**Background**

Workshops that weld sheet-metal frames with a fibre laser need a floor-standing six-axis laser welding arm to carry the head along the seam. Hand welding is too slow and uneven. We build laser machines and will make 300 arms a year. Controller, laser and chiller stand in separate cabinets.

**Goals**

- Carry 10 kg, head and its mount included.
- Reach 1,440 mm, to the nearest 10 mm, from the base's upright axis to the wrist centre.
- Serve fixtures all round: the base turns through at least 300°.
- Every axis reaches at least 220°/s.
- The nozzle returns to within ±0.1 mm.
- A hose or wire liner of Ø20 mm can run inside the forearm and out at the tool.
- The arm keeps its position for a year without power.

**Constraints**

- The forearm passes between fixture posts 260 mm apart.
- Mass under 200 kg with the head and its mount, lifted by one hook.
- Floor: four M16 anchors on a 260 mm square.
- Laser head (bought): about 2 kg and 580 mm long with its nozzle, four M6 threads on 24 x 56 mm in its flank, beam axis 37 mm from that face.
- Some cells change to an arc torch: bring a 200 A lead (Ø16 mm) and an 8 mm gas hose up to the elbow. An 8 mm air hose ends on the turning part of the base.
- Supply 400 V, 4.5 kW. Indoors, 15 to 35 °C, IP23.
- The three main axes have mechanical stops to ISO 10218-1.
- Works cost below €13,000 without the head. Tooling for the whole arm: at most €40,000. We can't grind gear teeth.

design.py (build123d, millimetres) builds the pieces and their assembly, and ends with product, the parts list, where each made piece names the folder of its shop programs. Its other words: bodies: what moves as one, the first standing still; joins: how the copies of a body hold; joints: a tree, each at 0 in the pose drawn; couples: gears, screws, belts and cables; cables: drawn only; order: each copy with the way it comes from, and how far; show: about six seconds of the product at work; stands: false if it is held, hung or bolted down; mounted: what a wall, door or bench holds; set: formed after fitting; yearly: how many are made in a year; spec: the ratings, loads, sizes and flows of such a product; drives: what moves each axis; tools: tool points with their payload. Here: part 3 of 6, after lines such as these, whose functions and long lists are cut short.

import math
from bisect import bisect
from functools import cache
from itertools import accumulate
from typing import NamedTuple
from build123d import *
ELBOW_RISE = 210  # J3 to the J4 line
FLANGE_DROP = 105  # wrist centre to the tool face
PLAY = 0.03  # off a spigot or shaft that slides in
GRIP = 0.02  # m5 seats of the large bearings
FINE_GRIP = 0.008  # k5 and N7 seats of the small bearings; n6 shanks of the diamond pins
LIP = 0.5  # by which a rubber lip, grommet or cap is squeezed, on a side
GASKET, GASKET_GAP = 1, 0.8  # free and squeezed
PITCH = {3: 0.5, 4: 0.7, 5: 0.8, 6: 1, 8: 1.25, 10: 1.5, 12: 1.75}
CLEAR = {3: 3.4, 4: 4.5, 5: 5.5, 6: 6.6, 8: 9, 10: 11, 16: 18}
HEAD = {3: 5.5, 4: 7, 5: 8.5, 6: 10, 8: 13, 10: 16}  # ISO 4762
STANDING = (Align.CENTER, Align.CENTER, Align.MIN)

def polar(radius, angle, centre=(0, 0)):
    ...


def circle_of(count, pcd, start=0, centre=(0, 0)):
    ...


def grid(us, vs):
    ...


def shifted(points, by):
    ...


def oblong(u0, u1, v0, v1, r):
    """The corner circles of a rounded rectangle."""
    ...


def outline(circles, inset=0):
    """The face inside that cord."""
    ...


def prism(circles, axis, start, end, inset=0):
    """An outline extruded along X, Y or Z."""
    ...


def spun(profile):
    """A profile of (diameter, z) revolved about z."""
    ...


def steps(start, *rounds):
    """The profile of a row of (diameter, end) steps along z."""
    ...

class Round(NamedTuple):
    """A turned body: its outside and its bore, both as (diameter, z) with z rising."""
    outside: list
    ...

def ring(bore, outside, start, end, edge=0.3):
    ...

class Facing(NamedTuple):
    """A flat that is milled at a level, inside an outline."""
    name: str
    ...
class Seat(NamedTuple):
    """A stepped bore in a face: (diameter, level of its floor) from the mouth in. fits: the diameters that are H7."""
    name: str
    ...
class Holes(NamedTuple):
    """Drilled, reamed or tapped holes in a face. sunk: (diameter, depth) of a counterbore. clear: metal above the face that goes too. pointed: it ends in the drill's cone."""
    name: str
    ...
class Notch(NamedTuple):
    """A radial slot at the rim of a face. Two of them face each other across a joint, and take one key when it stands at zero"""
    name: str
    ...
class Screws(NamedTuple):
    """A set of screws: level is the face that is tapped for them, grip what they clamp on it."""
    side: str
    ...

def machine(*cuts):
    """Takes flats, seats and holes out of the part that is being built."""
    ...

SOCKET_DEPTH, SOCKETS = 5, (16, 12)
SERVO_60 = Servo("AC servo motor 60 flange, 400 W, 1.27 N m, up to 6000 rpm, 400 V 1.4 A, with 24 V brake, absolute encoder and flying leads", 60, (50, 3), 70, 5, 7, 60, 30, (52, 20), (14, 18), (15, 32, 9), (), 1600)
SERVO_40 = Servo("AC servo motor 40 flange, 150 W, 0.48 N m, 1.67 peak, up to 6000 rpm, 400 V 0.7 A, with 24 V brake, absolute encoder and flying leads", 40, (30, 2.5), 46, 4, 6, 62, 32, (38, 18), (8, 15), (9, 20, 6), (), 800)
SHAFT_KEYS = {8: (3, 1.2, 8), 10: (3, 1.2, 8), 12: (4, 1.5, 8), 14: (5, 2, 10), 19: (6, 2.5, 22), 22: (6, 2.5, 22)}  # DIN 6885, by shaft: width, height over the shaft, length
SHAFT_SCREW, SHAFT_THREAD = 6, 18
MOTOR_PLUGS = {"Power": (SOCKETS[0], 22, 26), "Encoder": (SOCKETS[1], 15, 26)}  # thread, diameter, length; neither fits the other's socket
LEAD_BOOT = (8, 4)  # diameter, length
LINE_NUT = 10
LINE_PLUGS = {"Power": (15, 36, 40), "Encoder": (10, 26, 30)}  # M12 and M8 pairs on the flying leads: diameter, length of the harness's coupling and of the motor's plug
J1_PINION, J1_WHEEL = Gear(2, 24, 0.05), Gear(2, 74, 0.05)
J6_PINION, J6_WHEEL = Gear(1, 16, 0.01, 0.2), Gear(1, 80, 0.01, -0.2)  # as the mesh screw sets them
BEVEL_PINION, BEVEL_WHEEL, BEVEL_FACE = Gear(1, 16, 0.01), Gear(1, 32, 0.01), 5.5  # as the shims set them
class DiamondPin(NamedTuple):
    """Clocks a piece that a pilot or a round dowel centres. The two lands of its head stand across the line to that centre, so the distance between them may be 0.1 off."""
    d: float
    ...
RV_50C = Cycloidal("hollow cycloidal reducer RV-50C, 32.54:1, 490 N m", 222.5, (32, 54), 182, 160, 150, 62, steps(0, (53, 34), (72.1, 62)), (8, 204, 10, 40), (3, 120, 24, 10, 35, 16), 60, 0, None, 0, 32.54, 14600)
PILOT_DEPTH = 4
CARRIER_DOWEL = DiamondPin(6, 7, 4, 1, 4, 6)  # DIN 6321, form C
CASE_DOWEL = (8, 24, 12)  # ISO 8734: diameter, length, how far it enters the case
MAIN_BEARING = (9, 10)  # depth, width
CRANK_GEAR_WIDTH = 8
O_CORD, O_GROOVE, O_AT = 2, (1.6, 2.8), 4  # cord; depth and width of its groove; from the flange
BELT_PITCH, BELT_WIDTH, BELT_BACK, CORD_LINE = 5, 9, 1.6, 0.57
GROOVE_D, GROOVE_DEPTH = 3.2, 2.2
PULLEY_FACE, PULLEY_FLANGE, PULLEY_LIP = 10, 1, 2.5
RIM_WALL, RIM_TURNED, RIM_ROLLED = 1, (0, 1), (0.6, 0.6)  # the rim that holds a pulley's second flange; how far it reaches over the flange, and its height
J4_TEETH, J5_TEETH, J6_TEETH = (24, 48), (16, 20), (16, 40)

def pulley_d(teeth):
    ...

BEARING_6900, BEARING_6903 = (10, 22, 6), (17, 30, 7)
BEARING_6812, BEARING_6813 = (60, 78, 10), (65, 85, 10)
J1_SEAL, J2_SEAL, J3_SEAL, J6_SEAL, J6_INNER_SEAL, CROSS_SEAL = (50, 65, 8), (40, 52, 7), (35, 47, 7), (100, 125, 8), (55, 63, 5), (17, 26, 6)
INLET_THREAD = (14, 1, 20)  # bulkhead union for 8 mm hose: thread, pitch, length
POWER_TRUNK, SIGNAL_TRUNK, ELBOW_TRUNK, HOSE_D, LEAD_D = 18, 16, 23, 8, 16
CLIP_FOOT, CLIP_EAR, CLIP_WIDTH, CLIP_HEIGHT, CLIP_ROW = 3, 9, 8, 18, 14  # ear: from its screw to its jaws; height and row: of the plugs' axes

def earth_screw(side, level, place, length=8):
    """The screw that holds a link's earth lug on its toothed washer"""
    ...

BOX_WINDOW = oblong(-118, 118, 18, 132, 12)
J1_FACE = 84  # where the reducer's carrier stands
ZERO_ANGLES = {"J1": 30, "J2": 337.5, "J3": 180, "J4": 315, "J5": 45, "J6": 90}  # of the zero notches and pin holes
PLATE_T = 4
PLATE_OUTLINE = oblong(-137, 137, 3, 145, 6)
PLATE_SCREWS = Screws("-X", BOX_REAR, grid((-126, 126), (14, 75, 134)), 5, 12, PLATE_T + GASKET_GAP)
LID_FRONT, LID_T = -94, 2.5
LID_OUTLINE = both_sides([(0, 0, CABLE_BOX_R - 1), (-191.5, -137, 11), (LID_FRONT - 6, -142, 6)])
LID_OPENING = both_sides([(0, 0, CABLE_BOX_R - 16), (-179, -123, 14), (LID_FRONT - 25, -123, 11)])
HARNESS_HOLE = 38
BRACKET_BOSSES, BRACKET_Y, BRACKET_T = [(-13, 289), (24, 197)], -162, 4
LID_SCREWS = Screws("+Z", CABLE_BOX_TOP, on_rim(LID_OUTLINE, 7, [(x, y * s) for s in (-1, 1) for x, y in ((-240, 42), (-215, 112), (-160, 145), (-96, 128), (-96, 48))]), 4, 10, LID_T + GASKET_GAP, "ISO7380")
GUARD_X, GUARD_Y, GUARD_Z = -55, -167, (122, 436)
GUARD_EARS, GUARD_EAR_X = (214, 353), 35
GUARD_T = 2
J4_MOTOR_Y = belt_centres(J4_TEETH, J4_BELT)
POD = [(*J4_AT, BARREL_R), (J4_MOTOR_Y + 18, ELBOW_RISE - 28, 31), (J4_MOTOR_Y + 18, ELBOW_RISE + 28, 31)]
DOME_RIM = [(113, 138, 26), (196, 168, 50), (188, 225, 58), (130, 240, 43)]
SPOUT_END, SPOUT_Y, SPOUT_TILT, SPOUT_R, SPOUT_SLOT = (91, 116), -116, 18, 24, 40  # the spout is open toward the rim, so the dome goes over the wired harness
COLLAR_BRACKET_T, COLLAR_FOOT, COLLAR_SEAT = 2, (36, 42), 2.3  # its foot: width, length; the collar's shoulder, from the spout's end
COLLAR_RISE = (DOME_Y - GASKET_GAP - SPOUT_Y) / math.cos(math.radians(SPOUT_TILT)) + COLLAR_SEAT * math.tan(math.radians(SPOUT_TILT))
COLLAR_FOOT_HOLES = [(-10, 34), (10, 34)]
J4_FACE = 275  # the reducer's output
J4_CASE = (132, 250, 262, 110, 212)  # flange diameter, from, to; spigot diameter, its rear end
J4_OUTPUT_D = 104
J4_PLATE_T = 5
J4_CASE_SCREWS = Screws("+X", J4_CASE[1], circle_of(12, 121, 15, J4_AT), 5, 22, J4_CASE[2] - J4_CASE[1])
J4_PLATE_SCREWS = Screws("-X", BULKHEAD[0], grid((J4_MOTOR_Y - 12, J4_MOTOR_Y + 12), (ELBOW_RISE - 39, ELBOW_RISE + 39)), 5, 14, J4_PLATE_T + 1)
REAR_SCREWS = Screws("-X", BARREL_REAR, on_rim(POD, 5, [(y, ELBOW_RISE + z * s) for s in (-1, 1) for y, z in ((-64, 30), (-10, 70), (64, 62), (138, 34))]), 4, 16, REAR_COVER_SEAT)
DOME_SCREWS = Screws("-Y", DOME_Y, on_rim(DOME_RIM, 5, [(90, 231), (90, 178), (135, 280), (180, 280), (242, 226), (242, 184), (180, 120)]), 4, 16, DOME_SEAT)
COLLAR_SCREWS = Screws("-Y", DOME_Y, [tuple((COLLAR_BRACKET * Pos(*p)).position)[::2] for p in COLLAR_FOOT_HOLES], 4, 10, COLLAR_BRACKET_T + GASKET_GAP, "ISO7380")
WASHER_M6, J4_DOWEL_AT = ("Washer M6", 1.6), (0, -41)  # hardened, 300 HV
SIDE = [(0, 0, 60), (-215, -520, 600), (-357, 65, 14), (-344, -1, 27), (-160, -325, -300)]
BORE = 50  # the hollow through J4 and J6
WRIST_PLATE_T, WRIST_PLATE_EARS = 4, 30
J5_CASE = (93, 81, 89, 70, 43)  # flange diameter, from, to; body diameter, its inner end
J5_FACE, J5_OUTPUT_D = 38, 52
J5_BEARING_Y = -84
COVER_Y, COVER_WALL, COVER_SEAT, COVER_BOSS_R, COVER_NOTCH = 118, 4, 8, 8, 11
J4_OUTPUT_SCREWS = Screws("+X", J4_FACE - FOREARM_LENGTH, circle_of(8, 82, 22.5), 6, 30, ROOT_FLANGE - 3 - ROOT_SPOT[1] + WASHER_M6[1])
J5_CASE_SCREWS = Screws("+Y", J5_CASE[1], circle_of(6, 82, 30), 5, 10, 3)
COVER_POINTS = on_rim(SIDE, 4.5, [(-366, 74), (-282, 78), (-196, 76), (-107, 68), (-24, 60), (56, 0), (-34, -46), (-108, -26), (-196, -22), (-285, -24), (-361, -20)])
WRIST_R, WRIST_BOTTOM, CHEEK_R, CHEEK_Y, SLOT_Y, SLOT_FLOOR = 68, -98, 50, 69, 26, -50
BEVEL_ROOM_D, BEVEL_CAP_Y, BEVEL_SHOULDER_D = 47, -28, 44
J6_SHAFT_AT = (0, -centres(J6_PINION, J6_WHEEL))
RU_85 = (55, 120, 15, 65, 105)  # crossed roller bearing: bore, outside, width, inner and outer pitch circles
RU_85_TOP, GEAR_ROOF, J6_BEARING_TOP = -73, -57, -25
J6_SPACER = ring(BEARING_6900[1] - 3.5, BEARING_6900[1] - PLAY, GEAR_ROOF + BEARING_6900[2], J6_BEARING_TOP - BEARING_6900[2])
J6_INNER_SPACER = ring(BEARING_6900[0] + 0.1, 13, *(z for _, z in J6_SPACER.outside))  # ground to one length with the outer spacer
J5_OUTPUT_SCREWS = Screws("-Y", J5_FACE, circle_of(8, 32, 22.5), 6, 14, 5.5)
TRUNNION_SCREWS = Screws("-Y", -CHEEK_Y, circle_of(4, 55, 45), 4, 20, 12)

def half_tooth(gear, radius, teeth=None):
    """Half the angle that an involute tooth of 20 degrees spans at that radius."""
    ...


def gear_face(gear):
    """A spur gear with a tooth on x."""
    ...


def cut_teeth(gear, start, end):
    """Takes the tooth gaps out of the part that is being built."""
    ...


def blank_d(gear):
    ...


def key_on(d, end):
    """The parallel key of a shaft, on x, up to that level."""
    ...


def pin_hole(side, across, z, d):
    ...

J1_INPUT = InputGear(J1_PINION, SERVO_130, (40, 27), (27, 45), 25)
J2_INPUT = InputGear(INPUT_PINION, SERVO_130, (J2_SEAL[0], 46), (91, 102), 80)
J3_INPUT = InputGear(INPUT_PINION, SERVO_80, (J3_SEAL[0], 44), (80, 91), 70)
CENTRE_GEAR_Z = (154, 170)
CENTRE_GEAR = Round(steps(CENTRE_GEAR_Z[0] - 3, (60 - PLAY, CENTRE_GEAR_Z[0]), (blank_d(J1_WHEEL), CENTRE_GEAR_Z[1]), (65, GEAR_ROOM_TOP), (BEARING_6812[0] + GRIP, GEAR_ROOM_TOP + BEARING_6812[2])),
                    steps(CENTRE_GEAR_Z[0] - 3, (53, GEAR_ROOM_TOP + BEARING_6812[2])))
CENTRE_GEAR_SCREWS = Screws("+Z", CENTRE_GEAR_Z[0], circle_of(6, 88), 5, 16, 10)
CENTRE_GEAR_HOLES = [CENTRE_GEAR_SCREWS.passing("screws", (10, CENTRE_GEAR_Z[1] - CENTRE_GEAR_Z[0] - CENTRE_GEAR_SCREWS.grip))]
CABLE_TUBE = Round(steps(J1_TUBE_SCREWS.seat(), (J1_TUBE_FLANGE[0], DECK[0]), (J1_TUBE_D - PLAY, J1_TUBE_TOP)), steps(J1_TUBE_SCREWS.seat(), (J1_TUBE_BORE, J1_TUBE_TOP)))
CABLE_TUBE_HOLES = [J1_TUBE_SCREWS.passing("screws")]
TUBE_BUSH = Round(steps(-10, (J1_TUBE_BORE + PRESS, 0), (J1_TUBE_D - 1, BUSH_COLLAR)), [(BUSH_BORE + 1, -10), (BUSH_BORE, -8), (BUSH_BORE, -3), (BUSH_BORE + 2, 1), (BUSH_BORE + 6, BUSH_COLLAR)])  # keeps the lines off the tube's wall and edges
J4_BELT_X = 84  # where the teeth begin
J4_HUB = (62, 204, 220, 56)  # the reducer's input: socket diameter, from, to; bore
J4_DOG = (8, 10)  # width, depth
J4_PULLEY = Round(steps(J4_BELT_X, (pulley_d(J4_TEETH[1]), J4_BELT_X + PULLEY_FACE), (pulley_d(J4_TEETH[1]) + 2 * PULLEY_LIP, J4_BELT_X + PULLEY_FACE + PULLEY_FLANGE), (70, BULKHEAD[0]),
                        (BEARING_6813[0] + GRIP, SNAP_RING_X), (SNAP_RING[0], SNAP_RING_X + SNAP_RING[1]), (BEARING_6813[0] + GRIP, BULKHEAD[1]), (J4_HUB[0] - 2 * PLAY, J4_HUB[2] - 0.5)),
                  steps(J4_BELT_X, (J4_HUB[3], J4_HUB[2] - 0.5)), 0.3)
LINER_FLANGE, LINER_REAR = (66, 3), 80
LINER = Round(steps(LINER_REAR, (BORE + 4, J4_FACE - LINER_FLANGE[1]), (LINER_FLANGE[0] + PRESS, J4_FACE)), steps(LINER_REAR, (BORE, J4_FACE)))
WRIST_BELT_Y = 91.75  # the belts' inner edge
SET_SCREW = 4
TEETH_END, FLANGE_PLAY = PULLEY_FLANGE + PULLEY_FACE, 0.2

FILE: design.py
class Pulley(NamedTuple):
    """Flange at z = 0, then the teeth; a keyway on x. hub: diameter and length, before the flange. bell: diameter and floor of a hollow under the teeth. seat: diameter under a second flange."""
    teeth: int
    bore: int
    hub: tuple = ()
    bell: tuple = ()
    seat: int = 0

    def flange_d(self):
        return pulley_d(self.teeth) + 2 * PULLEY_LIP

    def round(self, rim=RIM_ROLLED):
        start, end = -self.hub[1] if self.hub else 0, TEETH_END + PULLEY_FLANGE * bool(self.seat)
        outside = [*([(self.hub[0], 0)] if self.hub else []), (self.flange_d(), PULLEY_FLANGE), (pulley_d(self.teeth), TEETH_END)]
        bore = [(self.bore, self.bell[1]), (self.bell[0], end)] if self.bell else [(self.bore, end)]
        if self.seat:
            outside += [*([(self.seat, end)] if rim[0] else []), (self.seat + 2 * rim[0], end + rim[1])]
            bore += [(self.seat - 2 * RIM_WALL, end + rim[1])]
        return Round(steps(start, *outside), steps(start, *bore), 0.3)

    def flange(self):
        """The second flange."""
        return Flat(PULLEY_FLANGE, [(0, 0, self.flange_d() / 2)], round_holes([(0, 0)], self.seat + FLANGE_PLAY))

    def keyway(self):
        """Width, how far from the axis it reaches, from, to."""
        (width, height, _), (_, start), (_, end) = SHAFT_KEYS[self.bore], *self.round().bore[:2]
        return width, self.bore / 2 + height + 0.2, start, end

    def set_screws(self):
        """One that bears on the key, unless a screw in the shaft's end holds the hub."""
        rim = pulley_d(self.teeth) / 2
        return [] if self.hub else [Holes("set screw", "+X", rim, [(0, PULLEY_FLANGE + PULLEY_FACE / 2)], SET_SCREW, rim - self.bore / 2 + 1, PITCH[SET_SCREW], True)]


# The short J4 belt runs between one flange on each pulley. The wrist's long belts have two on each: the second is a ring, and the pulley's rim is rolled over it
J4_MOTOR_PULLEY, WRIST_MOTOR_PULLEY = Pulley(J4_TEETH[0], SERVO_60.shaft[0]), Pulley(J5_TEETH[0], SERVO_40.shaft[0], seat=18)
PULLEY_GAP = 0.5  # over a wrist motor's plate
DRIVEN_PULLEY_Y = WRIST_BELT_Y + BELT_WIDTH + 0.25 + PULLEY_FLANGE

# The cross shaft stands in two bearings, back to back, with a lip seal between them; the belt pulls over the outer one, and a shim under the pulley takes out the end play.
# Each bevel has a shim for its own mounting distance, which is changed with all bearings in place: the pinion's lies under the trunnion, the wheel's under its hub.
CROSS_BEARINGS, SHIM = (70, 90), (BEARING_6903[0], 21, 0.5)
WHEEL_SHIM, TRUNNION_SHIM_T = (BEARING_6900[0], 13, 0.5), 0.5  # nominal; picked in steps of 0.02
CROSS_SEAL_Y, CROSS_SHOULDER = CROSS_BEARINGS[0] + BEARING_6903[2] + 1, CROSS_BEARINGS[1] + BEARING_6903[2] + SHIM[2]
J5_PULLEY, J6_PULLEY = Pulley(J5_TEETH[1], 10, seat=24), Pulley(J6_TEETH[1], 12, (24, 5.5), (41, DRIVEN_PULLEY_Y - CROSS_SHOULDER), seat=56)
TRUNNION_END, TRUNNION_NOSE = 87, (38, 96)
TRUNNION = Round(steps(CHEEK_Y - 3, (BEVEL_ROOM_D - PLAY, CHEEK_Y + TRUNNION_SHIM_T), (BEARING_6813[0] + GRIP, -J5_BEARING_Y), (70, TRUNNION_END), TRUNNION_NOSE),
                 steps(CHEEK_Y - 3, (BEARING_6903[1], CROSS_BEARINGS[0] + BEARING_6903[2]), (CROSS_SEAL[1], CROSS_SEAL_Y + CROSS_SEAL[2]), (CROSS_SEAL[1] - 2, CROSS_BEARINGS[1]), (BEARING_6903[1], TRUNNION_NOSE[1])), 0.3)
TRUNNION_HOLES = [TRUNNION_SCREWS._replace(side="+Z", level=CHEEK_Y).passing("screws", (7.5, TRUNNION_END - CHEEK_Y - TRUNNION_SCREWS.grip))]
CROSS_SOCKET = 12
BEVEL_HUBS = {BEVEL_PINION: (CROSS_SOCKET + GRIP, 29, 6), BEVEL_WHEEL: (16, -J6_BEARING_TOP - WHEEL_SHIM[2], BEARING_6900[0])}  # diameter, its end from the apex, bore
BEVEL_PIN = (3, 16, 25.5)  # the pinion's: diameter, length, from the apex
WHEEL_FRONT, WHEEL_FLAT = 6.5, (4, 22)  # from the apex; the flat in the wheel's bore: from the axis, its end from the apex
CROSS_HUB_END, CROSS_END = BEVEL_HUBS[BEVEL_PINION][1] - J6_SHAFT_AT[1], DRIVEN_PULLEY_Y + J6_PULLEY.hub[1] - 0.5
CROSS_SHAFT = Round(steps(CHEEK_Y - 3, (SHIM[1], CROSS_BEARINGS[0]), (BEARING_6903[0] + FINE_GRIP, CROSS_SHOULDER), (J6_PULLEY.bore - PLAY, CROSS_END)), steps(CHEEK_Y - 3, (CROSS_SOCKET, CROSS_HUB_END), (0, CROSS_END)), 0.3)
CROSS_SHAFT_PIN = pin_hole("+X", BEARING_6903[0], BEVEL_PIN[2] - J6_SHAFT_AT[1], BEVEL_PIN[0])
CROSS_KEY, CROSS_KEY_END = SHAFT_KEYS[J6_PULLEY.bore], CROSS_END - 1
CROSS_KEYWAY = Facing("keyway", "+X", J6_PULLEY.bore / 2 + CROSS_KEY[1] - CROSS_KEY[0], [(0, CROSS_KEY_END - z, CROSS_KEY[0] / 2) for z in (CROSS_KEY[2] - CROSS_KEY[0] / 2, CROSS_KEY[0] / 2)], CROSS_KEY[0], True)
CROSS_END_SCREWS = Screws("+Z", CROSS_END, [(0, 0)], 4, 10, 1.5, "ISO7380")
J6_TEETH_Z = (RU_85_TOP + 0.5, RU_85_TOP + 11.5)
END_WASHER = ("End washer", 2.5)
WHEEL_SCREWS = Screws("+Z", -WHEEL_FRONT - 1, [(0, 0)], 4, 10, 1 + END_WASHER[1], "ISO7380")  # it clamps wheel, shim, inner rings and spacer against the shaft's shoulder
PINION_SHAFT = Round(steps(J6_TEETH_Z[0], (blank_d(J6_PINION), J6_TEETH_Z[1]), (13, GEAR_ROOF), (BEARING_6900[0] + FINE_GRIP, J6_BEARING_TOP - 0.3), (BEVEL_HUBS[BEVEL_WHEEL][2] - PLAY, WHEEL_SCREWS.level)), (), 0.3)
PINION_SHAFT_FLAT = Facing("flat", "+X", WHEEL_FLAT[0] - PLAY, oblong(-12, 12, -WHEEL_FLAT[1] - 1.5, WHEEL_SCREWS.level + 6, 4), 2, True)
RING_WIDTH = 11
RING_GEAR_Z = (RU_85_TOP, RU_85_TOP + RING_WIDTH)
RING_GEAR = Round(steps(RU_85_TOP - 4, (RU_85[0] + GRIP, RU_85_TOP), (blank_d(J6_WHEEL), RING_GEAR_Z[1]), (J6_INNER_SEAL[0] - PLAY, SLOT_FLOOR - 2)), steps(RU_85_TOP - 4, (BORE, SLOT_FLOOR - 2)))
FLANGE_D, FLANGE_T = 132, 6
RU_85_BOTTOM = RU_85_TOP - RU_85[2]
FLANGE_SCREWS = Screws("-Z", RU_85_BOTTOM, circle_of(8, RU_85[3]), 5, 18, RU_85_BOTTOM + FLANGE_DROP - 6)
RING_GEAR_SCREWS = Screws("+Z", RU_85_TOP, FLANGE_SCREWS.points, 5, 16, RING_WIDTH, "ISO7380")
TOOL_FLANGE = Round(steps(-FLANGE_DROP, (FLANGE_D, FLANGE_T - FLANGE_DROP), (J6_SEAL[0], RU_85_BOTTOM - 1), (82, RU_85_BOTTOM), (RU_85[0] - PLAY, RU_85_BOTTOM + 4)), steps(-FLANGE_DROP, (BORE, RU_85_BOTTOM + 4)))
TOOL_PLATE_T = 12
TOOL_SCREWS = Screws("-Z", -FLANGE_DROP, circle_of(8, RU_85[3], 22.5), 4, 20, TOOL_PLATE_T)
TOOL_DOWELS, TOOL_DOWEL = [(-41, 0), (45, 0)], (4, 16)  # ISO 2338; unevenly set, so that a tool goes on one way only
TOOL_PIN = DiamondPin(TOOL_DOWEL[0], 7, 3, 0.8, 3, 6)  # the second of each pair of dowels, in the flange and the bracket
TOOL_FLANGE_HOLES = [FLANGE_SCREWS.passing("screws", (10, 6)), TOOL_SCREWS.tapped("tool screws"), Holes("dowel", "-Z", -FLANGE_DROP, TOOL_DOWELS[:1], TOOL_DOWEL[0], 9, reamed=True),
                     TOOL_PIN.seat("diamond pin", "-Z", -FLANGE_DROP, TOOL_DOWELS[1]), Notch("zero notch", "-Z", -FLANGE_DROP, (0, 0), ZERO_ANGLES["J6"], (FLANGE_D / 2 - 4, FLANGE_D / 2 + 7), FLANGE_T + 0.5)]
RING_GEAR_HOLES = [RING_GEAR_SCREWS.passing("screws")]
COLLAR_END, GROMMET_LENGTH, COLLAR_D = 23, 14, 46
COLLAR_SPIGOT, COLLAR_BORE, COLLAR_RING = (35, -4), 30, (33.9, 1.6, 1.5, 1.7)  # diameter, end; the plugs pass its bore; SW 35
COLLAR_RING_Z = COLLAR_SEAT - COLLAR_BRACKET_T - 0.1
COLLAR = Round(steps(COLLAR_SPIGOT[1], (COLLAR_SPIGOT[0], COLLAR_RING_Z - COLLAR_RING[1]), (COLLAR_RING[0], COLLAR_RING_Z), (COLLAR_SPIGOT[0], COLLAR_SEAT), (COLLAR_D - 2, COLLAR_END - 6), (COLLAR_D, COLLAR_END)),
               steps(COLLAR_SPIGOT[1], (COLLAR_BORE, COLLAR_END - GROMMET_LENGTH), (HARNESS_HOLE, COLLAR_END)))
COLLAR_FLAT_X = 16.5  # a flat on the spigot keeps the collar from turning in its bracket
COLLAR_FLAT = Facing("flat", "-Z", COLLAR_SEAT, oblong(COLLAR_FLAT_X, 26, -14, 14, 4), 8, True)


def turned(body, holes=()):
    with BuildPart() as part:
        with BuildSketch(Plane.XZ):
            Polygon(*[(d / 2, z) for d, z in body.profile()], align=None)
        revolve(axis=Axis.Z)
        machine(*holes)
    return part.part


def input_gear(spec):
    width, reach, start, end = spec.keyway()
    with BuildPart() as gear:
        add(turned(spec.round()))
        cut_teeth(spec.gear, *spec.teeth)
        with BuildSketch(Plane.XY.offset(start)):
            SlotCenterPoint((reach / 2, 0), (reach, 0), width)
        extrude(amount=end - start, mode=Mode.SUBTRACT)
    return gear.part


def make_j1_pinion():
    return input_gear(J1_INPUT)


def make_j2_input_gear():
    return input_gear(J2_INPUT)


def make_j3_input_gear():
    return input_gear(J3_INPUT)


def make_centre_gear():
    with BuildPart() as gear:
        add(turned(CENTRE_GEAR, CENTRE_GEAR_HOLES))
        cut_teeth(J1_WHEEL, *CENTRE_GEAR_Z)
    return gear.part


def make_cable_tube():
    return turned(CABLE_TUBE, CABLE_TUBE_HOLES)


def make_tube_bush():
    return turned(TUBE_BUSH)


def cut_grooves(teeth, start):
    """Takes the belt's grooves out of the pulley that is being built."""
    with BuildSketch(Plane.XY.offset(start)) as grooves:
        with PolarLocations(pulley_d(teeth) / 2 - GROOVE_DEPTH + GROOVE_D, teeth):
            SlotOverall(2 * GROOVE_D, GROOVE_D)
    extrude(grooves.sketch, PULLEY_FACE, mode=Mode.SUBTRACT, clean=False)


def pulley(spec, rim=RIM_ROLLED):
    width, reach, start, end = spec.keyway()
    with BuildPart() as wheel:
        add(turned(spec.round(rim), spec.set_screws()))
        with BuildSketch(Plane.XY.offset(start)):
            Rectangle(reach, width, align=(Align.MIN, Align.CENTER))
        extrude(amount=end - start, mode=Mode.SUBTRACT)
        cut_grooves(spec.teeth, PULLEY_FLANGE)
    return wheel.part


def make_j4_motor_pulley():
    return pulley(J4_MOTOR_PULLEY)


def make_wrist_motor_pulley():
    return pulley(WRIST_MOTOR_PULLEY)


def make_j5_pulley():
    return pulley(J5_PULLEY)


def make_j6_pulley():
    return pulley(J6_PULLEY)


def make_j4_hollow_pulley():
    with BuildPart() as wheel:
        add(turned(J4_PULLEY))
        cut_grooves(J4_TEETH[1], J4_BELT_X)
        with BuildSketch(Plane.XY.offset(J4_HUB[2] - J4_DOG[1])):
            Rectangle(2 * J4_HUB[0], J4_DOG[0])
        extrude(amount=J4_DOG[1], mode=Mode.SUBTRACT)
    return wheel.part


def make_liner():
    return turned(LINER)


def make_trunnion():
    return turned(TRUNNION, TRUNNION_HOLES)


def make_cross_shaft():
    return turned(CROSS_SHAFT, [CROSS_KEYWAY, CROSS_SHAFT_PIN, CROSS_END_SCREWS.tapped("end screw")])


def make_pinion_shaft():
    with BuildPart() as shaft:
        add(turned(PINION_SHAFT, [PINION_SHAFT_FLAT, WHEEL_SCREWS.tapped("end screw")]))
        cut_teeth(J6_PINION, *J6_TEETH_Z)
    return shaft.part


def make_bearing_spacer():
    return turned(J6_SPACER)


def make_inner_spacer():
    return turned(J6_INNER_SPACER)


def make_ring_gear():
    with BuildPart() as gear:
        add(turned(RING_GEAR, RING_GEAR_HOLES))
        cut_teeth(J6_WHEEL, *RING_GEAR_Z)
    return gear.part


def make_tool_flange():
    return turned(TOOL_FLANGE, TOOL_FLANGE_HOLES)


def make_harness_collar():
    return turned(COLLAR, [COLLAR_FLAT])


# ---------------------------------------------------------------- head bracket and nozzle, from J5
NOZZLE_X, NOZZLE_TIP_Z = 165, -514
TOOL_PLATE = [(0, 0, 49), (128, -36, 6), (128, 36, 6)]
TOOL_PLATE_Z = -FLANGE_DROP - TOOL_PLATE_T
UPRIGHT_X, UPRIGHT = (110, 128), oblong(-40, 40, -222, TOOL_PLATE_Z, 2)
GUSSET_Y, GUSSET_T = 28, 12
GUSSET = [(58, TOOL_PLATE_Z - 3, 3), (100, -187, 3), (UPRIGHT_X[0] - 2, -188, 2), (UPRIGHT_X[0] - 2, TOOL_PLATE_Z - 2, 2)]
UPRIGHT_SCREWS = Screws("+Z", TOOL_PLATE_Z, [(sum(UPRIGHT_X) / 2, y) for y in (-16, 16)], 6, 16, 5)
GUSSET_TOP_SCREWS = Screws("+Z", TOOL_PLATE_Z, grid((76, 96), (-GUSSET_Y, GUSSET_Y)), 5, 16, 6)
GUSSET_SIDE_SCREWS = Screws("+X", UPRIGHT_X[0], grid((-GUSSET_Y, GUSSET_Y), (-148, -168)), 5, 22, 12)
HEAD_SCREWS = Screws("-X", UPRIGHT_X[1], grid((-12, 12), (-152, -208)), 6, 25, UPRIGHT_X[1] - UPRIGHT_X[0] - 2)
UPRIGHT_DOWELS, HEAD_DOWELS = [(sum(UPRIGHT_X) / 2, y) for y in (-30, 30)], [(0, -148), (0, -212)]  # pressed into the upright
DOWEL_DEPTH = TOOL_DOWEL[1] / 2
TOOL_PLATE_HOLES = [UPRIGHT_SCREWS.passing("upright screws", (11, TOOL_PLATE_T - UPRIGHT_SCREWS.grip)), GUSSET_TOP_SCREWS.passing("gusset screws", (10, TOOL_PLATE_T - GUSSET_TOP_SCREWS.grip)),
                    Holes("flange screws", "+Z", -FLANGE_DROP, TOOL_SCREWS.points, CLEAR[4], TOOL_PLATE_T + 1, through=True), Holes("dowels", "+Z", -FLANGE_DROP, TOOL_DOWELS, TOOL_DOWEL[0] + PLAY, 9, reamed=True),
                    Holes("upright dowels", "+Z", -FLANGE_DROP, UPRIGHT_DOWELS, TOOL_DOWEL[0] + PLAY, TOOL_PLATE_T + 1, through=True, reamed=True), Seat("hollow way", "+Z", -FLANGE_DROP, (0, 0), [(BORE, TOOL_PLATE_Z - 1)])]
UPRIGHT_HOLES = [GUSSET_SIDE_SCREWS.passing("gusset screws", (10, UPRIGHT_X[1] - UPRIGHT_X[0] - GUSSET_SIDE_SCREWS.grip)), HEAD_SCREWS.passing("head screws", (11, UPRIGHT_X[1] - UPRIGHT_X[0] - HEAD_SCREWS.grip)),
                 Holes("head dowel", "+X", UPRIGHT_X[1], HEAD_DOWELS[:1], TOOL_DOWEL[0], DOWEL_DEPTH, reamed=True), TOOL_PIN.seat("head pin", "+X", UPRIGHT_X[1], HEAD_DOWELS[1])]
UPRIGHT_EDGE_HOLES = [UPRIGHT_SCREWS.tapped("plate screws"), Holes("plate dowel", "+Z", TOOL_PLATE_Z, UPRIGHT_DOWELS[:1], TOOL_DOWEL[0], DOWEL_DEPTH, reamed=True, pointed=True),
                      TOOL_PIN.seat("plate pin", "+Z", TOOL_PLATE_Z, UPRIGHT_DOWELS[1], pointed=True), Holes("wire guide", "-Y", -40, [(116, -203), (116, -215)], 4, 8, PITCH[4])]
GUSSET_SCREW = Screws("-Y", -GUSSET_T / 2, [(98, -177)], 5, 10, 0)  # in the near gusset, for a wire guide
GUSSET_EDGE_HOLES = [GUSSET_SCREW.tapped("wire guide", GUSSET_T + 1), GUSSET_TOP_SCREWS._replace(points=[(x, 0) for x, y in GUSSET_TOP_SCREWS.points if y > 0]).tapped("plate screws"), GUSSET_SIDE_SCREWS._replace(points=[(0, z) for y, z in GUSSET_SIDE_SCREWS.points if y > 0]).tapped("upright screws")]


def relieved(thread, shoulder):
    """The profile of a male thread with its relief groove, from the shoulder on."""
    d, pitch, tip, end = thread
    return steps(shoulder, (d - 1.6 * pitch, end), (d, tip))


TUBE_THREAD, HOLDER_THREAD, TIP_THREAD = (22, 1.5, -243, -292), (16, 1, -450, -466), (10, 1, -480, -490)  # diameter, pitch, from, to
TUBE_D, TUBE_BORE, TUBE_SHOULDER, TUBE_END, HOLDER_END, HEAD_END = 24, 15, -296, -468, -492, -265
TUBE_TAPPED, HOLDER_TAPPED = HOLDER_THREAD[2] + 3, TIP_THREAD[2] + 3
NOZZLE_TUBE = Round(steps(TUBE_END, (TUBE_D, TUBE_SHOULDER), (TUBE_THREAD[0], TUBE_THREAD[2])), steps(TUBE_END, (HOLDER_THREAD[0], TUBE_TAPPED), (TUBE_BORE, TUBE_THREAD[2])))
LOCK_RING = Round([(26, TUBE_THREAD[3]), (28, -281), (28, -274), (35, -270), (35, HEAD_END)], steps(TUBE_THREAD[3], (TUBE_THREAD[0], HEAD_END)))
TIP_HOLDER = Round([(15, HOLDER_END), (22, -479), (22, TUBE_END), *relieved(HOLDER_THREAD, TUBE_END)], steps(HOLDER_END, (TIP_THREAD[0], HOLDER_TAPPED), (TIP_THREAD[0] - TIP_THREAD[1], HOLDER_THREAD[2])))
NOZZLE_TIP = Round([(8, NOZZLE_TIP_Z), (14, HOLDER_END - 2), (14, HOLDER_END), *relieved(TIP_THREAD, HOLDER_END)], steps(NOZZLE_TIP_Z, (4, TIP_THREAD[2])))


def plate(circles, axis, start, end, holes):
    with BuildPart() as part:
        add(prism(circles, axis, start, end))
        machine(*holes)
    return part.part


def make_tool_plate():
    return plate(TOOL_PLATE, "Z", TOOL_PLATE_Z, -FLANGE_DROP, TOOL_PLATE_HOLES)


def make_upright():
    return plate(UPRIGHT, "X", *UPRIGHT_X, UPRIGHT_HOLES + UPRIGHT_EDGE_HOLES)


def make_gusset():
    return plate(GUSSET, "Y", -GUSSET_T / 2, GUSSET_T / 2, GUSSET_EDGE_HOLES)


def make_nozzle_tube():
    return turned(NOZZLE_TUBE)


def make_lock_ring():
    return turned(LOCK_RING)


def make_tip_holder():
    return turned(TIP_HOLDER)


def make_nozzle_tip():
    return turned(NOZZLE_TIP)


# ---------------------------------------------------------------- sheet pieces, each flat on z = 0
class Flat(NamedTuple):
    """A piece cut from sheet: its outline, the outlines of its openings, and the holes that are drilled in it afterwards."""
    thickness: float
    circles: list
    openings: list
    drilled: list = ()


def round_holes(points, d):
    return [[(*p, d / 2)] for p in points]


def slots(points, d, travel=2):
    return [[(u - travel, v, d / 2), (u + travel, v, d / 2)] for u, v in points]


def tapped_through(name, points, d, thickness):
    return Holes(name, "+Z", thickness, points, d, thickness + 1, PITCH[d], True)


CONNECTORS_AT, CONNECTOR_CUTOUT, CONNECTOR_SCREW_GRID = [(-32, 114), (70, 114)], (65, 35), ((-41.5, 41.5), (-16, 16))  # size 10B
CONNECTOR_FLANGE = (93, 43, 4)
CONNECTOR_SCREWS = Screws("-Z", 0, [p for c in CONNECTORS_AT for p in shifted(grid(*CONNECTOR_SCREW_GRID), c)], 4, 8, CONNECTOR_FLANGE[2])
INLETS_AT, WELD_SOCKET_AT, WELD_SOCKET_THREAD = [(-104, 66), (-104, 36)], (-68, 52), (16, 1, 14)
PLATE_EARTH = earth_screw("+Z", PLATE_T, (19, 120), 6)
BOARD_AT, BOARD, BOARD_T, BOARD_HOLES, BOARD_HOLE_D = (62, 50), (76, 46), 1.6, grid((-33, 33), (-18, 18)), 3.2
STANDOFF = (4.2, 10)
BOARD_SCREWS = Screws("+Z", STANDOFF[1], shifted(BOARD_HOLES, BOARD_AT), 3, 8, BOARD_T)
BATTERY_AT, BATTERY = (-8, 50), (32, 54, 17)
BATTERY_SCREWS = Screws("+Z", PLATE_T, shifted([(-21, 0), (21, 0)], BATTERY_AT), 3, 6, 2)
# Battery and board come out on a cover of their own, with the robot anchored and the connector plate in place
HATCH, HATCH_OUTLINE = oblong(-37, 103, 16, 82, 4), oblong(-51, 117, 6, 90, 6)
HATCH_SCREWS = Screws("-Z", 0, grid((-44, 110), (27, 71)), 4, 10, PLATE_T + GASKET_GAP, "ISO7380")
CONNECTOR_PLATE = Flat(PLATE_T, PLATE_OUTLINE, [*round_holes(PLATE_SCREWS.points, CLEAR[5]), *(oblong(y - CONNECTOR_CUTOUT[0] / 2, y + CONNECTOR_CUTOUT[0] / 2, z - CONNECTOR_CUTOUT[1] / 2, z + CONNECTOR_CUTOUT[1] / 2, 3) for y, z in CONNECTORS_AT),
                                                *round_holes(INLETS_AT, INLET_THREAD[0] + 0.5), *round_holes([WELD_SOCKET_AT], WELD_SOCKET_THREAD[0] + 0.5), HATCH],
                       [tapped_through("connectors", CONNECTOR_SCREWS.points, 4, PLATE_T), tapped_through("battery cover", HATCH_SCREWS.points, 4, PLATE_T), PLATE_EARTH.tapped("earth", PLATE_T + 1)])
BATTERY_COVER = Flat(PLATE_T, HATCH_OUTLINE, round_holes(HATCH_SCREWS.points, CLEAR[4]),
                     [tapped_through("battery", BATTERY_SCREWS.points, 3, PLATE_T), Holes("standoffs", "+Z", PLATE_T, BOARD_SCREWS.points, STANDOFF[0], PLATE_T + 1, through=True, reamed=True)])
BATTERY_GASKET = Flat(GASKET, HATCH_OUTLINE, [*BATTERY_COVER.openings, HATCH])
PLATE_GASKET = Flat(GASKET, PLATE_OUTLINE, [*round_holes(PLATE_SCREWS.points, CLEAR[5]), BOX_WINDOW])
TURRET_LID = Flat(LID_T, LID_OUTLINE, round_holes(LID_SCREWS.points, CLEAR[4]))
LID_GASKET = Flat(GASKET, LID_OUTLINE, [*TURRET_LID.openings, LID_OPENING])
J4_MOTOR_SCREWS = Screws("-Z", 0, SERVO_60.holes(), SERVO_60.screw, 12, SERVO_60.flange)
J4_MOTOR_PLATE = Flat(J4_PLATE_T, oblong(-33, 33, -45, 45, 16), [[(0, 0, SERVO_60.pilot[0] / 2 + 0.1)], *slots(shifted(J4_PLATE_SCREWS.points, (-J4_MOTOR_Y, -ELBOW_RISE)), CLEAR[5])], [tapped_through("motor", J4_MOTOR_SCREWS.points, SERVO_60.screw, J4_PLATE_T)])
WRIST_MOTOR_SCREWS = Screws("-Z", 0, SERVO_40.holes(), SERVO_40.screw, 10, SERVO_40.flange)
WRIST_MOTOR_PLATE = Flat(WRIST_PLATE_T, [(-WRIST_PLATE_EARS, 0, 8), (-16, -15, 6), (16, -15, 6), (WRIST_PLATE_EARS, 0, 8), (16, 15, 6), (-16, 15, 6)],
                         [[(0, 0, SERVO_40.pilot[0] / 2 + 0.1)], *slots([(-WRIST_PLATE_EARS, 0), (WRIST_PLATE_EARS, 0)], CLEAR[4], 1.5)], [tapped_through("motor", WRIST_MOTOR_SCREWS.points, SERVO_40.screw, WRIST_PLATE_T)])
TRUNNION_SHIM = Flat(TRUNNION_SHIM_T, [(0, 0, BEARING_6813[0] / 2 - 0.5)], [[(0, 0, BEVEL_ROOM_D / 2 + 0.25)], *round_holes(TRUNNION_SCREWS.points, CLEAR[4])])
SADDLE_T, SADDLE_WIDTH, SADDLE_HOLES, SADDLE_HALF, SADDLE_R = 1, 11, 16, 23, 7
SADDLE_HEIGHT = LEAD_D - 2 * LIP  # inside: it squeezes the lead
SADDLE_FOOT_R = 5
TURRET_SADDLE_AT, TURRET_SADDLE_ANGLE = (2, 232), -72
LEAD_BRACKET = Flat(BRACKET_T, [(-14, 236, 12), (6, 204, 12), (*BRACKET_BOSSES[1], 13), (16, 246, 10), (*BRACKET_BOSSES[0], 13)], round_holes(BRACKET_BOSSES, CLEAR[6]),
                    [tapped_through("clamp", circle_of(2, 2 * SADDLE_HOLES, TURRET_SADDLE_ANGLE, TURRET_SADDLE_AT), 4, BRACKET_T)])
GUARD_HALF, GUARD_HEIGHT, GUARD_SKIRT, GUARD_EAR = 26, 44, 6, (18, 43)  # ear: width, reach
GUARD_CLAMPS, GUARD_MOUTH = (131, 280, 427), 190  # below the mouth the front wall is open for the harness
EDGE_STRIP, MOUTH_STRIP_Z = (1, 4, 32), 156  # wall, reach, length; on the two edges of the mouth that the lower loop can touch
CLINCH_NUT = (5.4, 0.9, 7.9, 2)  # M4: shank, its length, body, its height
GUARD_HOLES = Holes("clinch nuts", "+Z", GUARD_HEIGHT, grid((-SADDLE_HOLES, SADDLE_HOLES), GUARD_CLAMPS), CLINCH_NUT[0], GUARD_T + 1, through=True)


def flat_piece(flat):
    with BuildPart() as part:
        with BuildSketch():
            add(outline(flat.circles))
            for opening in flat.openings:
                add(outline(opening), mode=Mode.SUBTRACT)
        extrude(amount=flat.thickness)
        machine(*flat.drilled)
    return part.part


def make_connector_plate():
    return flat_piece(CONNECTOR_PLATE)


def make_plate_gasket():
    return flat_piece(PLATE_GASKET)


def make_battery_cover():
    return flat_piece(BATTERY_COVER)


def make_battery_gasket():
    return flat_piece(BATTERY_GASKET)


def make_turret_lid():
    return flat_piece(TURRET_LID)


def make_lid_gasket():
    return flat_piece(LID_GASKET)


def make_j4_motor_plate():
    return flat_piece(J4_MOTOR_PLATE)


def make_wrist_motor_plate():
    return flat_piece(WRIST_MOTOR_PLATE)


def make_trunnion_shim():
    return flat_piece(TRUNNION_SHIM)


def make_motor_pulley_flange():
    return flat_piece(WRIST_MOTOR_PULLEY.flange())


def make_j5_pulley_flange():
    return flat_piece(J5_PULLEY.flange())


def make_j6_pulley_flange():
    return flat_piece(J6_PULLEY.flange())


def make_lead_bracket():
    return flat_piece(LEAD_BRACKET)


def hat_section(half, height, t, reach, top_r, start, end):
    """A hat of sheet across y: half its outside width, its outside height, how far its brims reach, and the inside radius at its top."""
    outer = [(-reach, 0, 0), (-half - t, 2 * t, 2 * t), (top_r + t - half, height - top_r - t, -top_r), (half - top_r - t, height - top_r - t, -top_r), (half + t, 2 * t, 2 * t), (reach, 0, 0), (reach, t, 0), (half + t, 2 * t, -t),
             (half - top_r - t, height - top_r - t, top_r + t), (top_r + t - half, height - top_r - t, top_r + t), (-half - t, 2 * t, -t), (-reach, t, 0)]
    return prism(outer, "Y", start, end)

def make_harness_guard():
    with BuildPart() as guard:
        add(hat_section(GUARD_HALF, GUARD_HEIGHT, GUARD_T, GUARD_EAR[1], GUARD_T, *GUARD_Z))
        edges = [GUARD_Z[0], *(z + s * GUARD_EAR[0] / 2 for z in GUARD_EARS for s in (-1, 1)), GUARD_Z[1]]
        for start, end in zip(edges[::2], edges[1::2]):
            add(prism(oblong(-60, 60, start, end, 0), "Z", 0, GUARD_SKIRT), mode=Mode.SUBTRACT)
        add(prism(oblong(GUARD_HALF - 2 * GUARD_T, 60, GUARD_Z[0], GUARD_MOUTH, 0), "Z", 0, GUARD_HEIGHT), mode=Mode.SUBTRACT)
        with Locations(*grid((-GUARD_EAR_X, GUARD_EAR_X), GUARD_EARS)):
            Cylinder(CLEAR[5] / 2, GUARD_T, align=STANDING, mode=Mode.SUBTRACT)
        machine(GUARD_HOLES)
    return guard.part


def make_lead_clamp():
    with BuildPart() as clamp:
        add(hat_section(LEAD_D / 2 + SADDLE_T, SADDLE_HEIGHT + SADDLE_T, SADDLE_T, SADDLE_HALF, SADDLE_R, -SADDLE_WIDTH / 2, SADDLE_WIDTH / 2))
        add(prism(oblong(-SADDLE_HALF, SADDLE_HALF, -SADDLE_WIDTH / 2, SADDLE_WIDTH / 2, SADDLE_FOOT_R), "Z", 0, LEAD_D + SADDLE_T), mode=Mode.INTERSECT)
        with Locations((-SADDLE_HOLES, 0), (SADDLE_HOLES, 0)):
            Cylinder(CLEAR[4] / 2, SADDLE_T, align=STANDING, mode=Mode.SUBTRACT)
    return clamp.part


COLLAR_WEB, COLLAR_PLAY = 10, 0.15  # the bracket is as narrow as its foot up to the web
COLLAR_HEEL = 2 * COLLAR_BRACKET_T / math.tan(math.radians(90 - SPOUT_TILT) / 2)  # where its bend begins


def collar_upright():
    """The outline of the bracket's upright, from its foot's underside up."""
    return [(-SPOUT_R, COLLAR_WEB, 0), (SPOUT_R, COLLAR_WEB, 0), (0, COLLAR_RISE, SPOUT_R)]


def collar_hole():
    return outline([(0, 0, COLLAR_SPIGOT[0] / 2 + COLLAR_PLAY)]) - outline(COLLAR_FLAT.circles, COLLAR_PLAY)


def make_collar_bracket():
    t, (width, length), lean = COLLAR_BRACKET_T, COLLAR_FOOT, 90 - SPOUT_TILT
    heel, top = (COLLAR_HEEL, 2 * t), polar(COLLAR_WEB + 1, lean)
    with BuildPart() as bracket:
        add(prism([(*heel, 2 * t), (length, 0, 0), (length, t, 0), (*heel, -t), (*polar(t, -SPOUT_TILT, top), 0), (*top, 0)], "X", -width / 2, width / 2))
        with BuildSketch(Plane.XY.rotated((lean, 0, 0))):
            add(outline(collar_upright()))
            with Locations((0, COLLAR_RISE)):
                add(collar_hole(), mode=Mode.SUBTRACT)
        extrude(amount=-t)
        with Locations(*COLLAR_FOOT_HOLES):
            Cylinder(CLEAR[4] / 2, t, align=STANDING, mode=Mode.SUBTRACT)
    return bracket.part


def rim_gasket(circles, screws, boss=COVER_BOSS_R):
    with BuildPart() as gasket:
        with BuildSketch():
            add(outline(circles))
            add(outline(circles, COVER_WALL), mode=Mode.SUBTRACT)
            with Locations(*screws):
                Circle(boss)
                Circle(CLEAR[4] / 2, mode=Mode.SUBTRACT)
            add(outline(circles), mode=Mode.INTERSECT)
        extrude(amount=GASKET)
    return gasket.part


def make_cover_gasket():
    return rim_gasket(SIDE, COVER_POINTS)


def make_dome_gasket():
    return rim_gasket(DOME_RIM, DOME_SCREWS.points + COLLAR_SCREWS.points, COVER_BOSS_R + 0.5)


def make_rear_gasket():
    return rim_gasket(POD, REAR_SCREWS.points)


def make_battery_board():
    with BuildPart() as board:
        with BuildSketch():
            Rectangle(*BOARD)
            with Locations(*BOARD_HOLES):
                Circle(BOARD_HOLE_D / 2, mode=Mode.SUBTRACT)
        extrude(amount=BOARD_T)
    return board.part


# ---------------------------------------------------------------- bought: servos and reducers
def rod(d, start, end):
    """Adds a cylinder along z to the part that is being built."""
    add(Solid.make_cylinder(d / 2, end - start, Plane.XY.offset(start)))


def bore_out(d, start, end):
    add(Solid.make_cylinder(d / 2, end - start, Plane.XY.offset(start)), mode=Mode.SUBTRACT)


def servo_shell(m, start, end):
    """The motor's square section, with room at its corners for the screws."""
    with BuildPart() as shell:
        with BuildSketch(Plane.XY.offset(start)) as sketch:
            Rectangle(m.frame, m.frame)
            chamfer(sketch.vertices(), m.frame / 10)
            with PolarLocations(m.pcd / 2 + m.screw, 4, 45):
                Circle(HEAD[m.screw] / 2 + m.screw + 0.5, mode=Mode.SUBTRACT)
        extrude(amount=end - start)
    return shell.part


def servo_bearings(m):
    return [-m.bearing[2], 1 - m.stator]


def make_stator(m):
    bore, outside, width = m.bearing
    with BuildPart() as stator:
        with BuildSketch(Plane.XY.offset(-m.flange)) as flange:
            Rectangle(m.frame, m.frame)
            chamfer(flange.vertices(), m.frame / 20 + 1)
            with Locations(*m.holes()):
                Circle(CLEAR[m.screw] / 2, mode=Mode.SUBTRACT)
        extrude(amount=m.flange)
        add(servo_shell(m, -m.stator, -m.flange))
        add(ring(0, m.pilot[0] - PLAY, 0, m.pilot[1]).solid())
        add(spun([(0, -m.stator), *steps(-m.stator, (outside - 4, 1 - m.stator), (outside, 1 + width - m.stator), (m.frame * 0.56 + 1, -width), (outside, 0), (m.shaft[0] + 0.4, m.pilot[1])), (0, m.pilot[1])]), mode=Mode.SUBTRACT)
    return stator.part


def shaft_thread(m):
    return Holes("shaft end", "+Z", m.shaft[1], [(0, 0)], SHAFT_SCREW, SHAFT_THREAD, PITCH[SHAFT_SCREW])


def make_rotor(m):
    """Shaft, magnets, brake disc and encoder disc."""
    bore, _, width = m.bearing
    back = -m.stator - m.brake
    with BuildPart() as rotor:
        add(Round(steps(back - 7, (m.cap[0] / 2, back - 5), (bore - 3, -m.stator - 9), (m.frame * 0.56, -m.stator - 5), (bore, 1 + width - m.stator), (bore + 2, 4 + width - m.stator), (m.frame * 0.56, -width - 3),
                        (bore + 2, -width), (bore, -0.2), (m.shaft[0] - PLAY, m.shaft[1])), (), 0.3).solid())
        add(key_on(m.shaft[0], m.shaft[1] - (4 if m.plugs else 1)))
        if m.plugs:
            machine(shaft_thread(m))
    return rotor.part


def lead_outlet(m, which):
    """Gives the part that is being built a socket, or the boot of a flying lead."""
    if m.plugs:
        machine(m.socket(which))
    else:
        add(spun([(0, -6), (LEAD_BOOT[0], -6), (LEAD_BOOT[0], 1), (LEAD_BOOT[0] - 2, LEAD_BOOT[1]), (0, LEAD_BOOT[1])]).moved(m.outlets()[which]))


def make_brake(m):
    back = -m.stator - m.brake
    with BuildPart() as brake:
        add(servo_shell(m, back, -m.stator))
        bore_out(m.frame * 0.56 + 2, -m.stator - 9.3, -m.stator)
        bore_out(m.bearing[0], back, -m.stator)
        if m.frame > 40:
            lead_outlet(m, 0)
        if m.frame > 80:  # the heads of its tie screws
            with PolarLocations(0.42 * m.frame, 4, 45):
                add(Solid.make_cylinder(4.5, 4, Plane.XY.offset(back - 4)))
    return brake.part


def make_encoder(m):
    back, (d, length) = -m.stator - m.brake, m.cap
    with BuildPart() as encoder:
        rod(d, back - length, back)
        fillet(encoder.edges().sort_by(Axis.Z)[0], d / 25)
        if m.plugs:
            pad = m.plugs[1]
            add(prism(oblong(-pad, pad, m.sockets()[1] - pad, m.sockets()[1] + pad, 2), "Y", 0, m.frame / 2))
        bore_out(d / 2 + 4, back - 9, back)
        for which in (1,) if m.frame > 40 else (0, 1):
            lead_outlet(m, which)
    return encoder.part


def make_motor_plug(kind):
    thread, d, length = MOTOR_PLUGS[kind]
    return turned(Round(steps(1 - SOCKET_DEPTH, (thread, 0), (d, length * 0.6), (d * 0.7, length))))


def make_line_coupling(kind):
    """Its mouth at z = 0, its lead toward -z."""
    d, length, _ = LINE_PLUGS[kind]
    return turned(Round([(0.6 * d, -length), *steps(-0.7 * length, (d - 1, -LINE_NUT), (d, 0))], steps(-length, (0, -8), (0.6 * d, 0))))


def make_line_plug(kind):
    d, _, length = LINE_PLUGS[kind]
    return turned(Round([*steps(-8, (0.6 * d, 0), (d, LINE_NUT), (d - 1, 0.7 * length)), (0.6 * d, length)]))


def make_plug_clip():
    """Its screw at the origin; two open jaws, side by side along x, snap round the couplings."""
    jaws = [(k * CLIP_ROW, CLIP_HEIGHT, (d - 1) / 2) for k, (d, *_) in enumerate(LINE_PLUGS.values())]
    with BuildPart() as clip:
        add(prism(oblong(-5, 5, -5, CLIP_EAR, 2), "Z", 0, CLIP_FOOT))
        add(prism([(-5, 0, 0), (5, 0, 0), *((x, z, r + 1.5) for x, z, r in jaws[::-1])], "Y", CLIP_EAR - CLIP_WIDTH / 2, CLIP_EAR + CLIP_WIDTH / 2))
        for x, z, r in jaws:
            add(prism([(x, z, r)], "Y", 0, 2 * CLIP_EAR), mode=Mode.SUBTRACT)
            add(prism(oblong(x - r + LIP, x + r - LIP, z, 2 * z, 0), "Y", 0, 2 * CLIP_EAR), mode=Mode.SUBTRACT)
        bore_out(CLEAR[4], 0, CLIP_FOOT)
    return clip.part


def main_bearings(r):
    return [PILOT_DEPTH + 6, r.length - MAIN_BEARING[1] - 2]


def make_case(r):
    """The ring of pins, with its flange."""
    start, inside = PILOT_DEPTH + 2, r.carrier_d - 0.4
    race = r.carrier_d + MAIN_BEARING[0] / 2
    low, high = main_bearings(r)
    with BuildPart() as case:
        add(Round(steps(start, (r.spigot_d - PLAY, r.flange[0]), (r.flange_d, r.flange[1]), (r.spigot_d - PLAY, r.length)), steps(start, (race, low + MAIN_BEARING[1]), (inside, high), (race, high + MAIN_BEARING[1]), (inside, r.length))).solid())
        add(ring(r.spigot_d - 2 * O_GROOVE[0], r.spigot_d + 1, r.flange[1] + O_AT - O_GROOVE[1] / 2, r.flange[1] + O_AT + O_GROOVE[1] / 2, 9).solid(), mode=Mode.SUBTRACT)
        machine(r.case_screws("-Z", r.flange[1]).passing("case screws"))
        if r.pin_angles:
            machine(Holes("dowels", "-Z", r.flange[0], r.case_pins(), CASE_DOWEL[0], CASE_DOWEL[2]))
    return case.part


def make_carrier(r):
    low, high = main_bearings(r)
    journal = r.carrier_d + MAIN_BEARING[0] / 2 - 2 * MAIN_BEARING[0]
    with BuildPart() as carrier:
        add(Round(steps(0, (r.pilot_d - PLAY, PILOT_DEPTH + 1), (journal + 8, low), (journal, high + MAIN_BEARING[1]), (journal + 8, r.length)), r.bore).solid())
        machine(r.carrier_screws().tapped("carrier screws"), Holes("dowel", "-Z", 0, [r.dowel_at()], CARRIER_DOWEL.d + PLAY, CARRIER_DOWEL.head + 0.5))
        for crank in r.cranks():
            add(Solid.make_cylinder(r.crank_d / 2 + 0.05, r.length, Plane.XY.offset(PILOT_DEPTH + 4)).moved(crank), mode=Mode.SUBTRACT)
    return carrier.part


def make_main_bearing(r):
    race = r.carrier_d + MAIN_BEARING[0] / 2
    return turned(ring(race - 2 * MAIN_BEARING[0] + 0.06, race, 0.02, MAIN_BEARING[1] - 0.02))


def make_output_seal(r):
    race = r.carrier_d + MAIN_BEARING[0] / 2
    return turned(ring(race - 2 * MAIN_BEARING[0] + 8 - 2 * LIP, race, PILOT_DEPTH + 2, main_bearings(r)[0] - 0.5))


def make_crank(r):
    with BuildPart() as crank:
        rod(r.crank_d, PILOT_DEPTH + 4.05, r.length + 1)
        extrude(gear_face(r.crank_gear).moved(Pos(0, 0, r.length + 1)), CRANK_GEAR_WIDTH, dir=(0, 0, 1))
    return crank.part


J1_INPUT_THREADS = CENTRE_GEAR_SCREWS.tapped("centre gear", 7)


def make_j1_reducer_input():
    top = CENTRE_GEAR_Z[0]
    return turned(Round(steps(J1_FACE + RV_50C.bore[1][1] + 0.05, (72, top - 7), (100, top)), steps(J1_FACE + RV_50C.bore[1][1] + 0.05, (53, top - 3.5), (60, top))), [J1_INPUT_THREADS])


J4_OUTPUT_THREADS = J4_OUTPUT_SCREWS._replace(side="+Z", level=J4_FACE).tapped("forearm")
J5_OUTPUT_THREADS = J5_OUTPUT_SCREWS._replace(side="-Z").tapped("wrist")


def make_j4_case():
    flange_d, start, end, spigot_d, rear = J4_CASE
    screws = J4_CASE_SCREWS._replace(side="+Z", points=shifted(J4_CASE_SCREWS.points, (0, -ELBOW_RISE)))
    return turned(Round(steps(rear, (spigot_d - PLAY, start), (flange_d, end)), steps(rear, (70.1, rear + 8), (100, start - 0.05), (J4_OUTPUT_D + 0.06, end))), [screws.passing("screws")])


def make_j4_output():
    start = J4_CASE[1]
    return turned(Round(steps(start - 24, (99, start), (J4_OUTPUT_D - PLAY, J4_FACE)), steps(start - 24, (86.1, start - 2), (BORE + 8, J4_FACE - LINER_FLANGE[1]), (LINER_FLANGE[0], J4_FACE))),
                  [J4_OUTPUT_THREADS, Holes("dowel", "+Z", J4_FACE, [J4_DOWEL_AT], CARRIER_DOWEL.d + PLAY, CARRIER_DOWEL.head + 0.5)])


def make_j4_wave_generator():
    socket_d, start, end, bore = J4_HUB
    with BuildPart() as wave:
        add(turned(Round(steps(start, (70, J4_CASE[4] + 8.05), (76, end + 10), (86, J4_CASE[1] - 2.05)), steps(start, (socket_d, end), (bore, J4_CASE[1] - 2.05)))))
        with BuildSketch(Plane.XY.offset(end - J4_DOG[1] + 1)):
            Rectangle(socket_d + 4, J4_DOG[0] - 2 * PLAY)
            Circle(bore / 2, mode=Mode.SUBTRACT)
        extrude(amount=J4_DOG[1] - 1)
    return wave.part


def make_j5_case():
    flange_d, start, end, body_d, inner = J5_CASE
    screws = J5_CASE_SCREWS._replace(side="+Z").passing("screws", (9.5, end - start - J5_CASE_SCREWS.grip))
    return turned(Round(steps(inner, (body_d - PLAY, start), (flange_d, end)), steps(inner, (J5_OUTPUT_D + 0.06, inner + 13), (61, start - 3), (J5_PULLEY.bore + 0.06, end))), [screws])


def make_j5_output():
    inner = J5_CASE[4]
    return turned(Round(steps(J5_FACE, (J5_OUTPUT_D - PLAY, inner + 13.05), (60, J5_CASE[1] - 3.05)), steps(J5_FACE, (0, inner + 17), (50.1, J5_CASE[1] - 3.05))), [J5_OUTPUT_THREADS])


def make_j5_wave_generator():
    with BuildPart() as wave:
        add(turned(Round(steps(J5_CASE[4] + 17.05, (20, J5_CASE[1] - 15), (50, J5_CASE[1] - 3.05), (J5_PULLEY.bore - PLAY, DRIVEN_PULLEY_Y)))))
        add(key_on(J5_PULLEY.bore, DRIVEN_PULLEY_Y - 1))
    return wave.part


def make_bevel(gear, mate, phase):
    """Apex at z = 0, hub toward +z; the pinion's pin along y, the wheel's flat on x."""
    hub_d, hub_end, bore = BEVEL_HUBS[gear]
    cone, reach = math.atan2(gear.teeth, mate.teeth), math.hypot(gear.pitch_d(), mate.pitch_d()) / 2
    spur_r, toe = gear.pitch_d() / 2 / math.cos(cone), 1 - BEVEL_FACE / reach

    def spot(along, high, across=0):
        return Vector(along * math.sin(cone) + high * math.cos(cone), across, along * math.cos(cone) - high * math.sin(cone))

    def tooth(size):
        flank = [polar(spur_r + h, half_tooth(gear, spur_r + h, 2 * spur_r / gear.module)) for h in (-1.7, -0.5, 0, 0.5, 0.95)]
        return Wire.make_polygon([spot(reach, r - spur_r, s * t) * size for s in (-1, 1) for r, t in flank[::-s]])

    root = [spot(reach + 0.2, -1.3), spot(reach * toe - 0.2, -1.3 * toe)]
    back = spot(reach + 0.2, -2.6 if gear.teeth > mate.teeth else -1.6)
    end_d = min(hub_d - 0.6, race_d(BEARING_6900) - 0.3)
    front = [(bore, WHEEL_FRONT), (hub_d, WHEEL_FRONT)] if gear == BEVEL_WHEEL else [(bore, root[1].Z)]
    with BuildPart() as bevel:
        add(spun([*front, (2 * root[1].X, root[1].Z), (2 * root[0].X, root[0].Z), (2 * back.X, back.Z), (hub_d, back.Z + 0.2), (hub_d, hub_end - 1), (end_d, hub_end), (bore, hub_end)]))
        with PolarLocations(0, gear.teeth, phase * 360 / gear.teeth):
            add(Solid.make_loft([tooth(1), tooth(toe)], True))
        if gear == BEVEL_WHEEL:
            add(prism(oblong(WHEEL_FLAT[0], bore / 2 + 1, -4, 4, 0), "Z", WHEEL_FRONT, WHEEL_FLAT[1]))
        else:
            machine(pin_hole("+Y", hub_d, BEVEL_PIN[2], BEVEL_PIN[0]))
    return bevel.part


def make_spring_pin():
    d, length, _ = BEVEL_PIN
    return turned(ring(0.6 * d, d + GRIP, -length / 2, length / 2, 0.1))


# ---------------------------------------------------------------- bought: bearings, seals, belts
# Each bearing is drawn as two rings, without its balls and seals, and each belt without its teeth
def race_d(size):
    return round(size[0] + 0.32 * (size[1] - size[0]), 1)


def ball_track(size, gap):
    """Where a bearing's two rings part; in the large ones the balls stand as a ridge."""
    d, width = race_d(size) + gap, size[2]
    return steps(0, (d, (width - gap) / 3), (d + 4, (2 * width + gap) / 3), (d, width)) if size[0] > BORE else steps(0, (d, width))


def make_inner_ring(size):
    return turned(Round(ball_track(size, 0), steps(0, (size[0], size[2])), 0.2))


def make_outer_ring(size):
    return turned(Round(steps(0, size[1:]), ball_track(size, 0.1), 0.2))


RU_85_THREADS = FLANGE_SCREWS.tapped("inner ring", RU_85[2])


def make_roller_inner():
    return turned(ring(RU_85[0], 84, RU_85_BOTTOM, RU_85_TOP), [RU_85_THREADS])
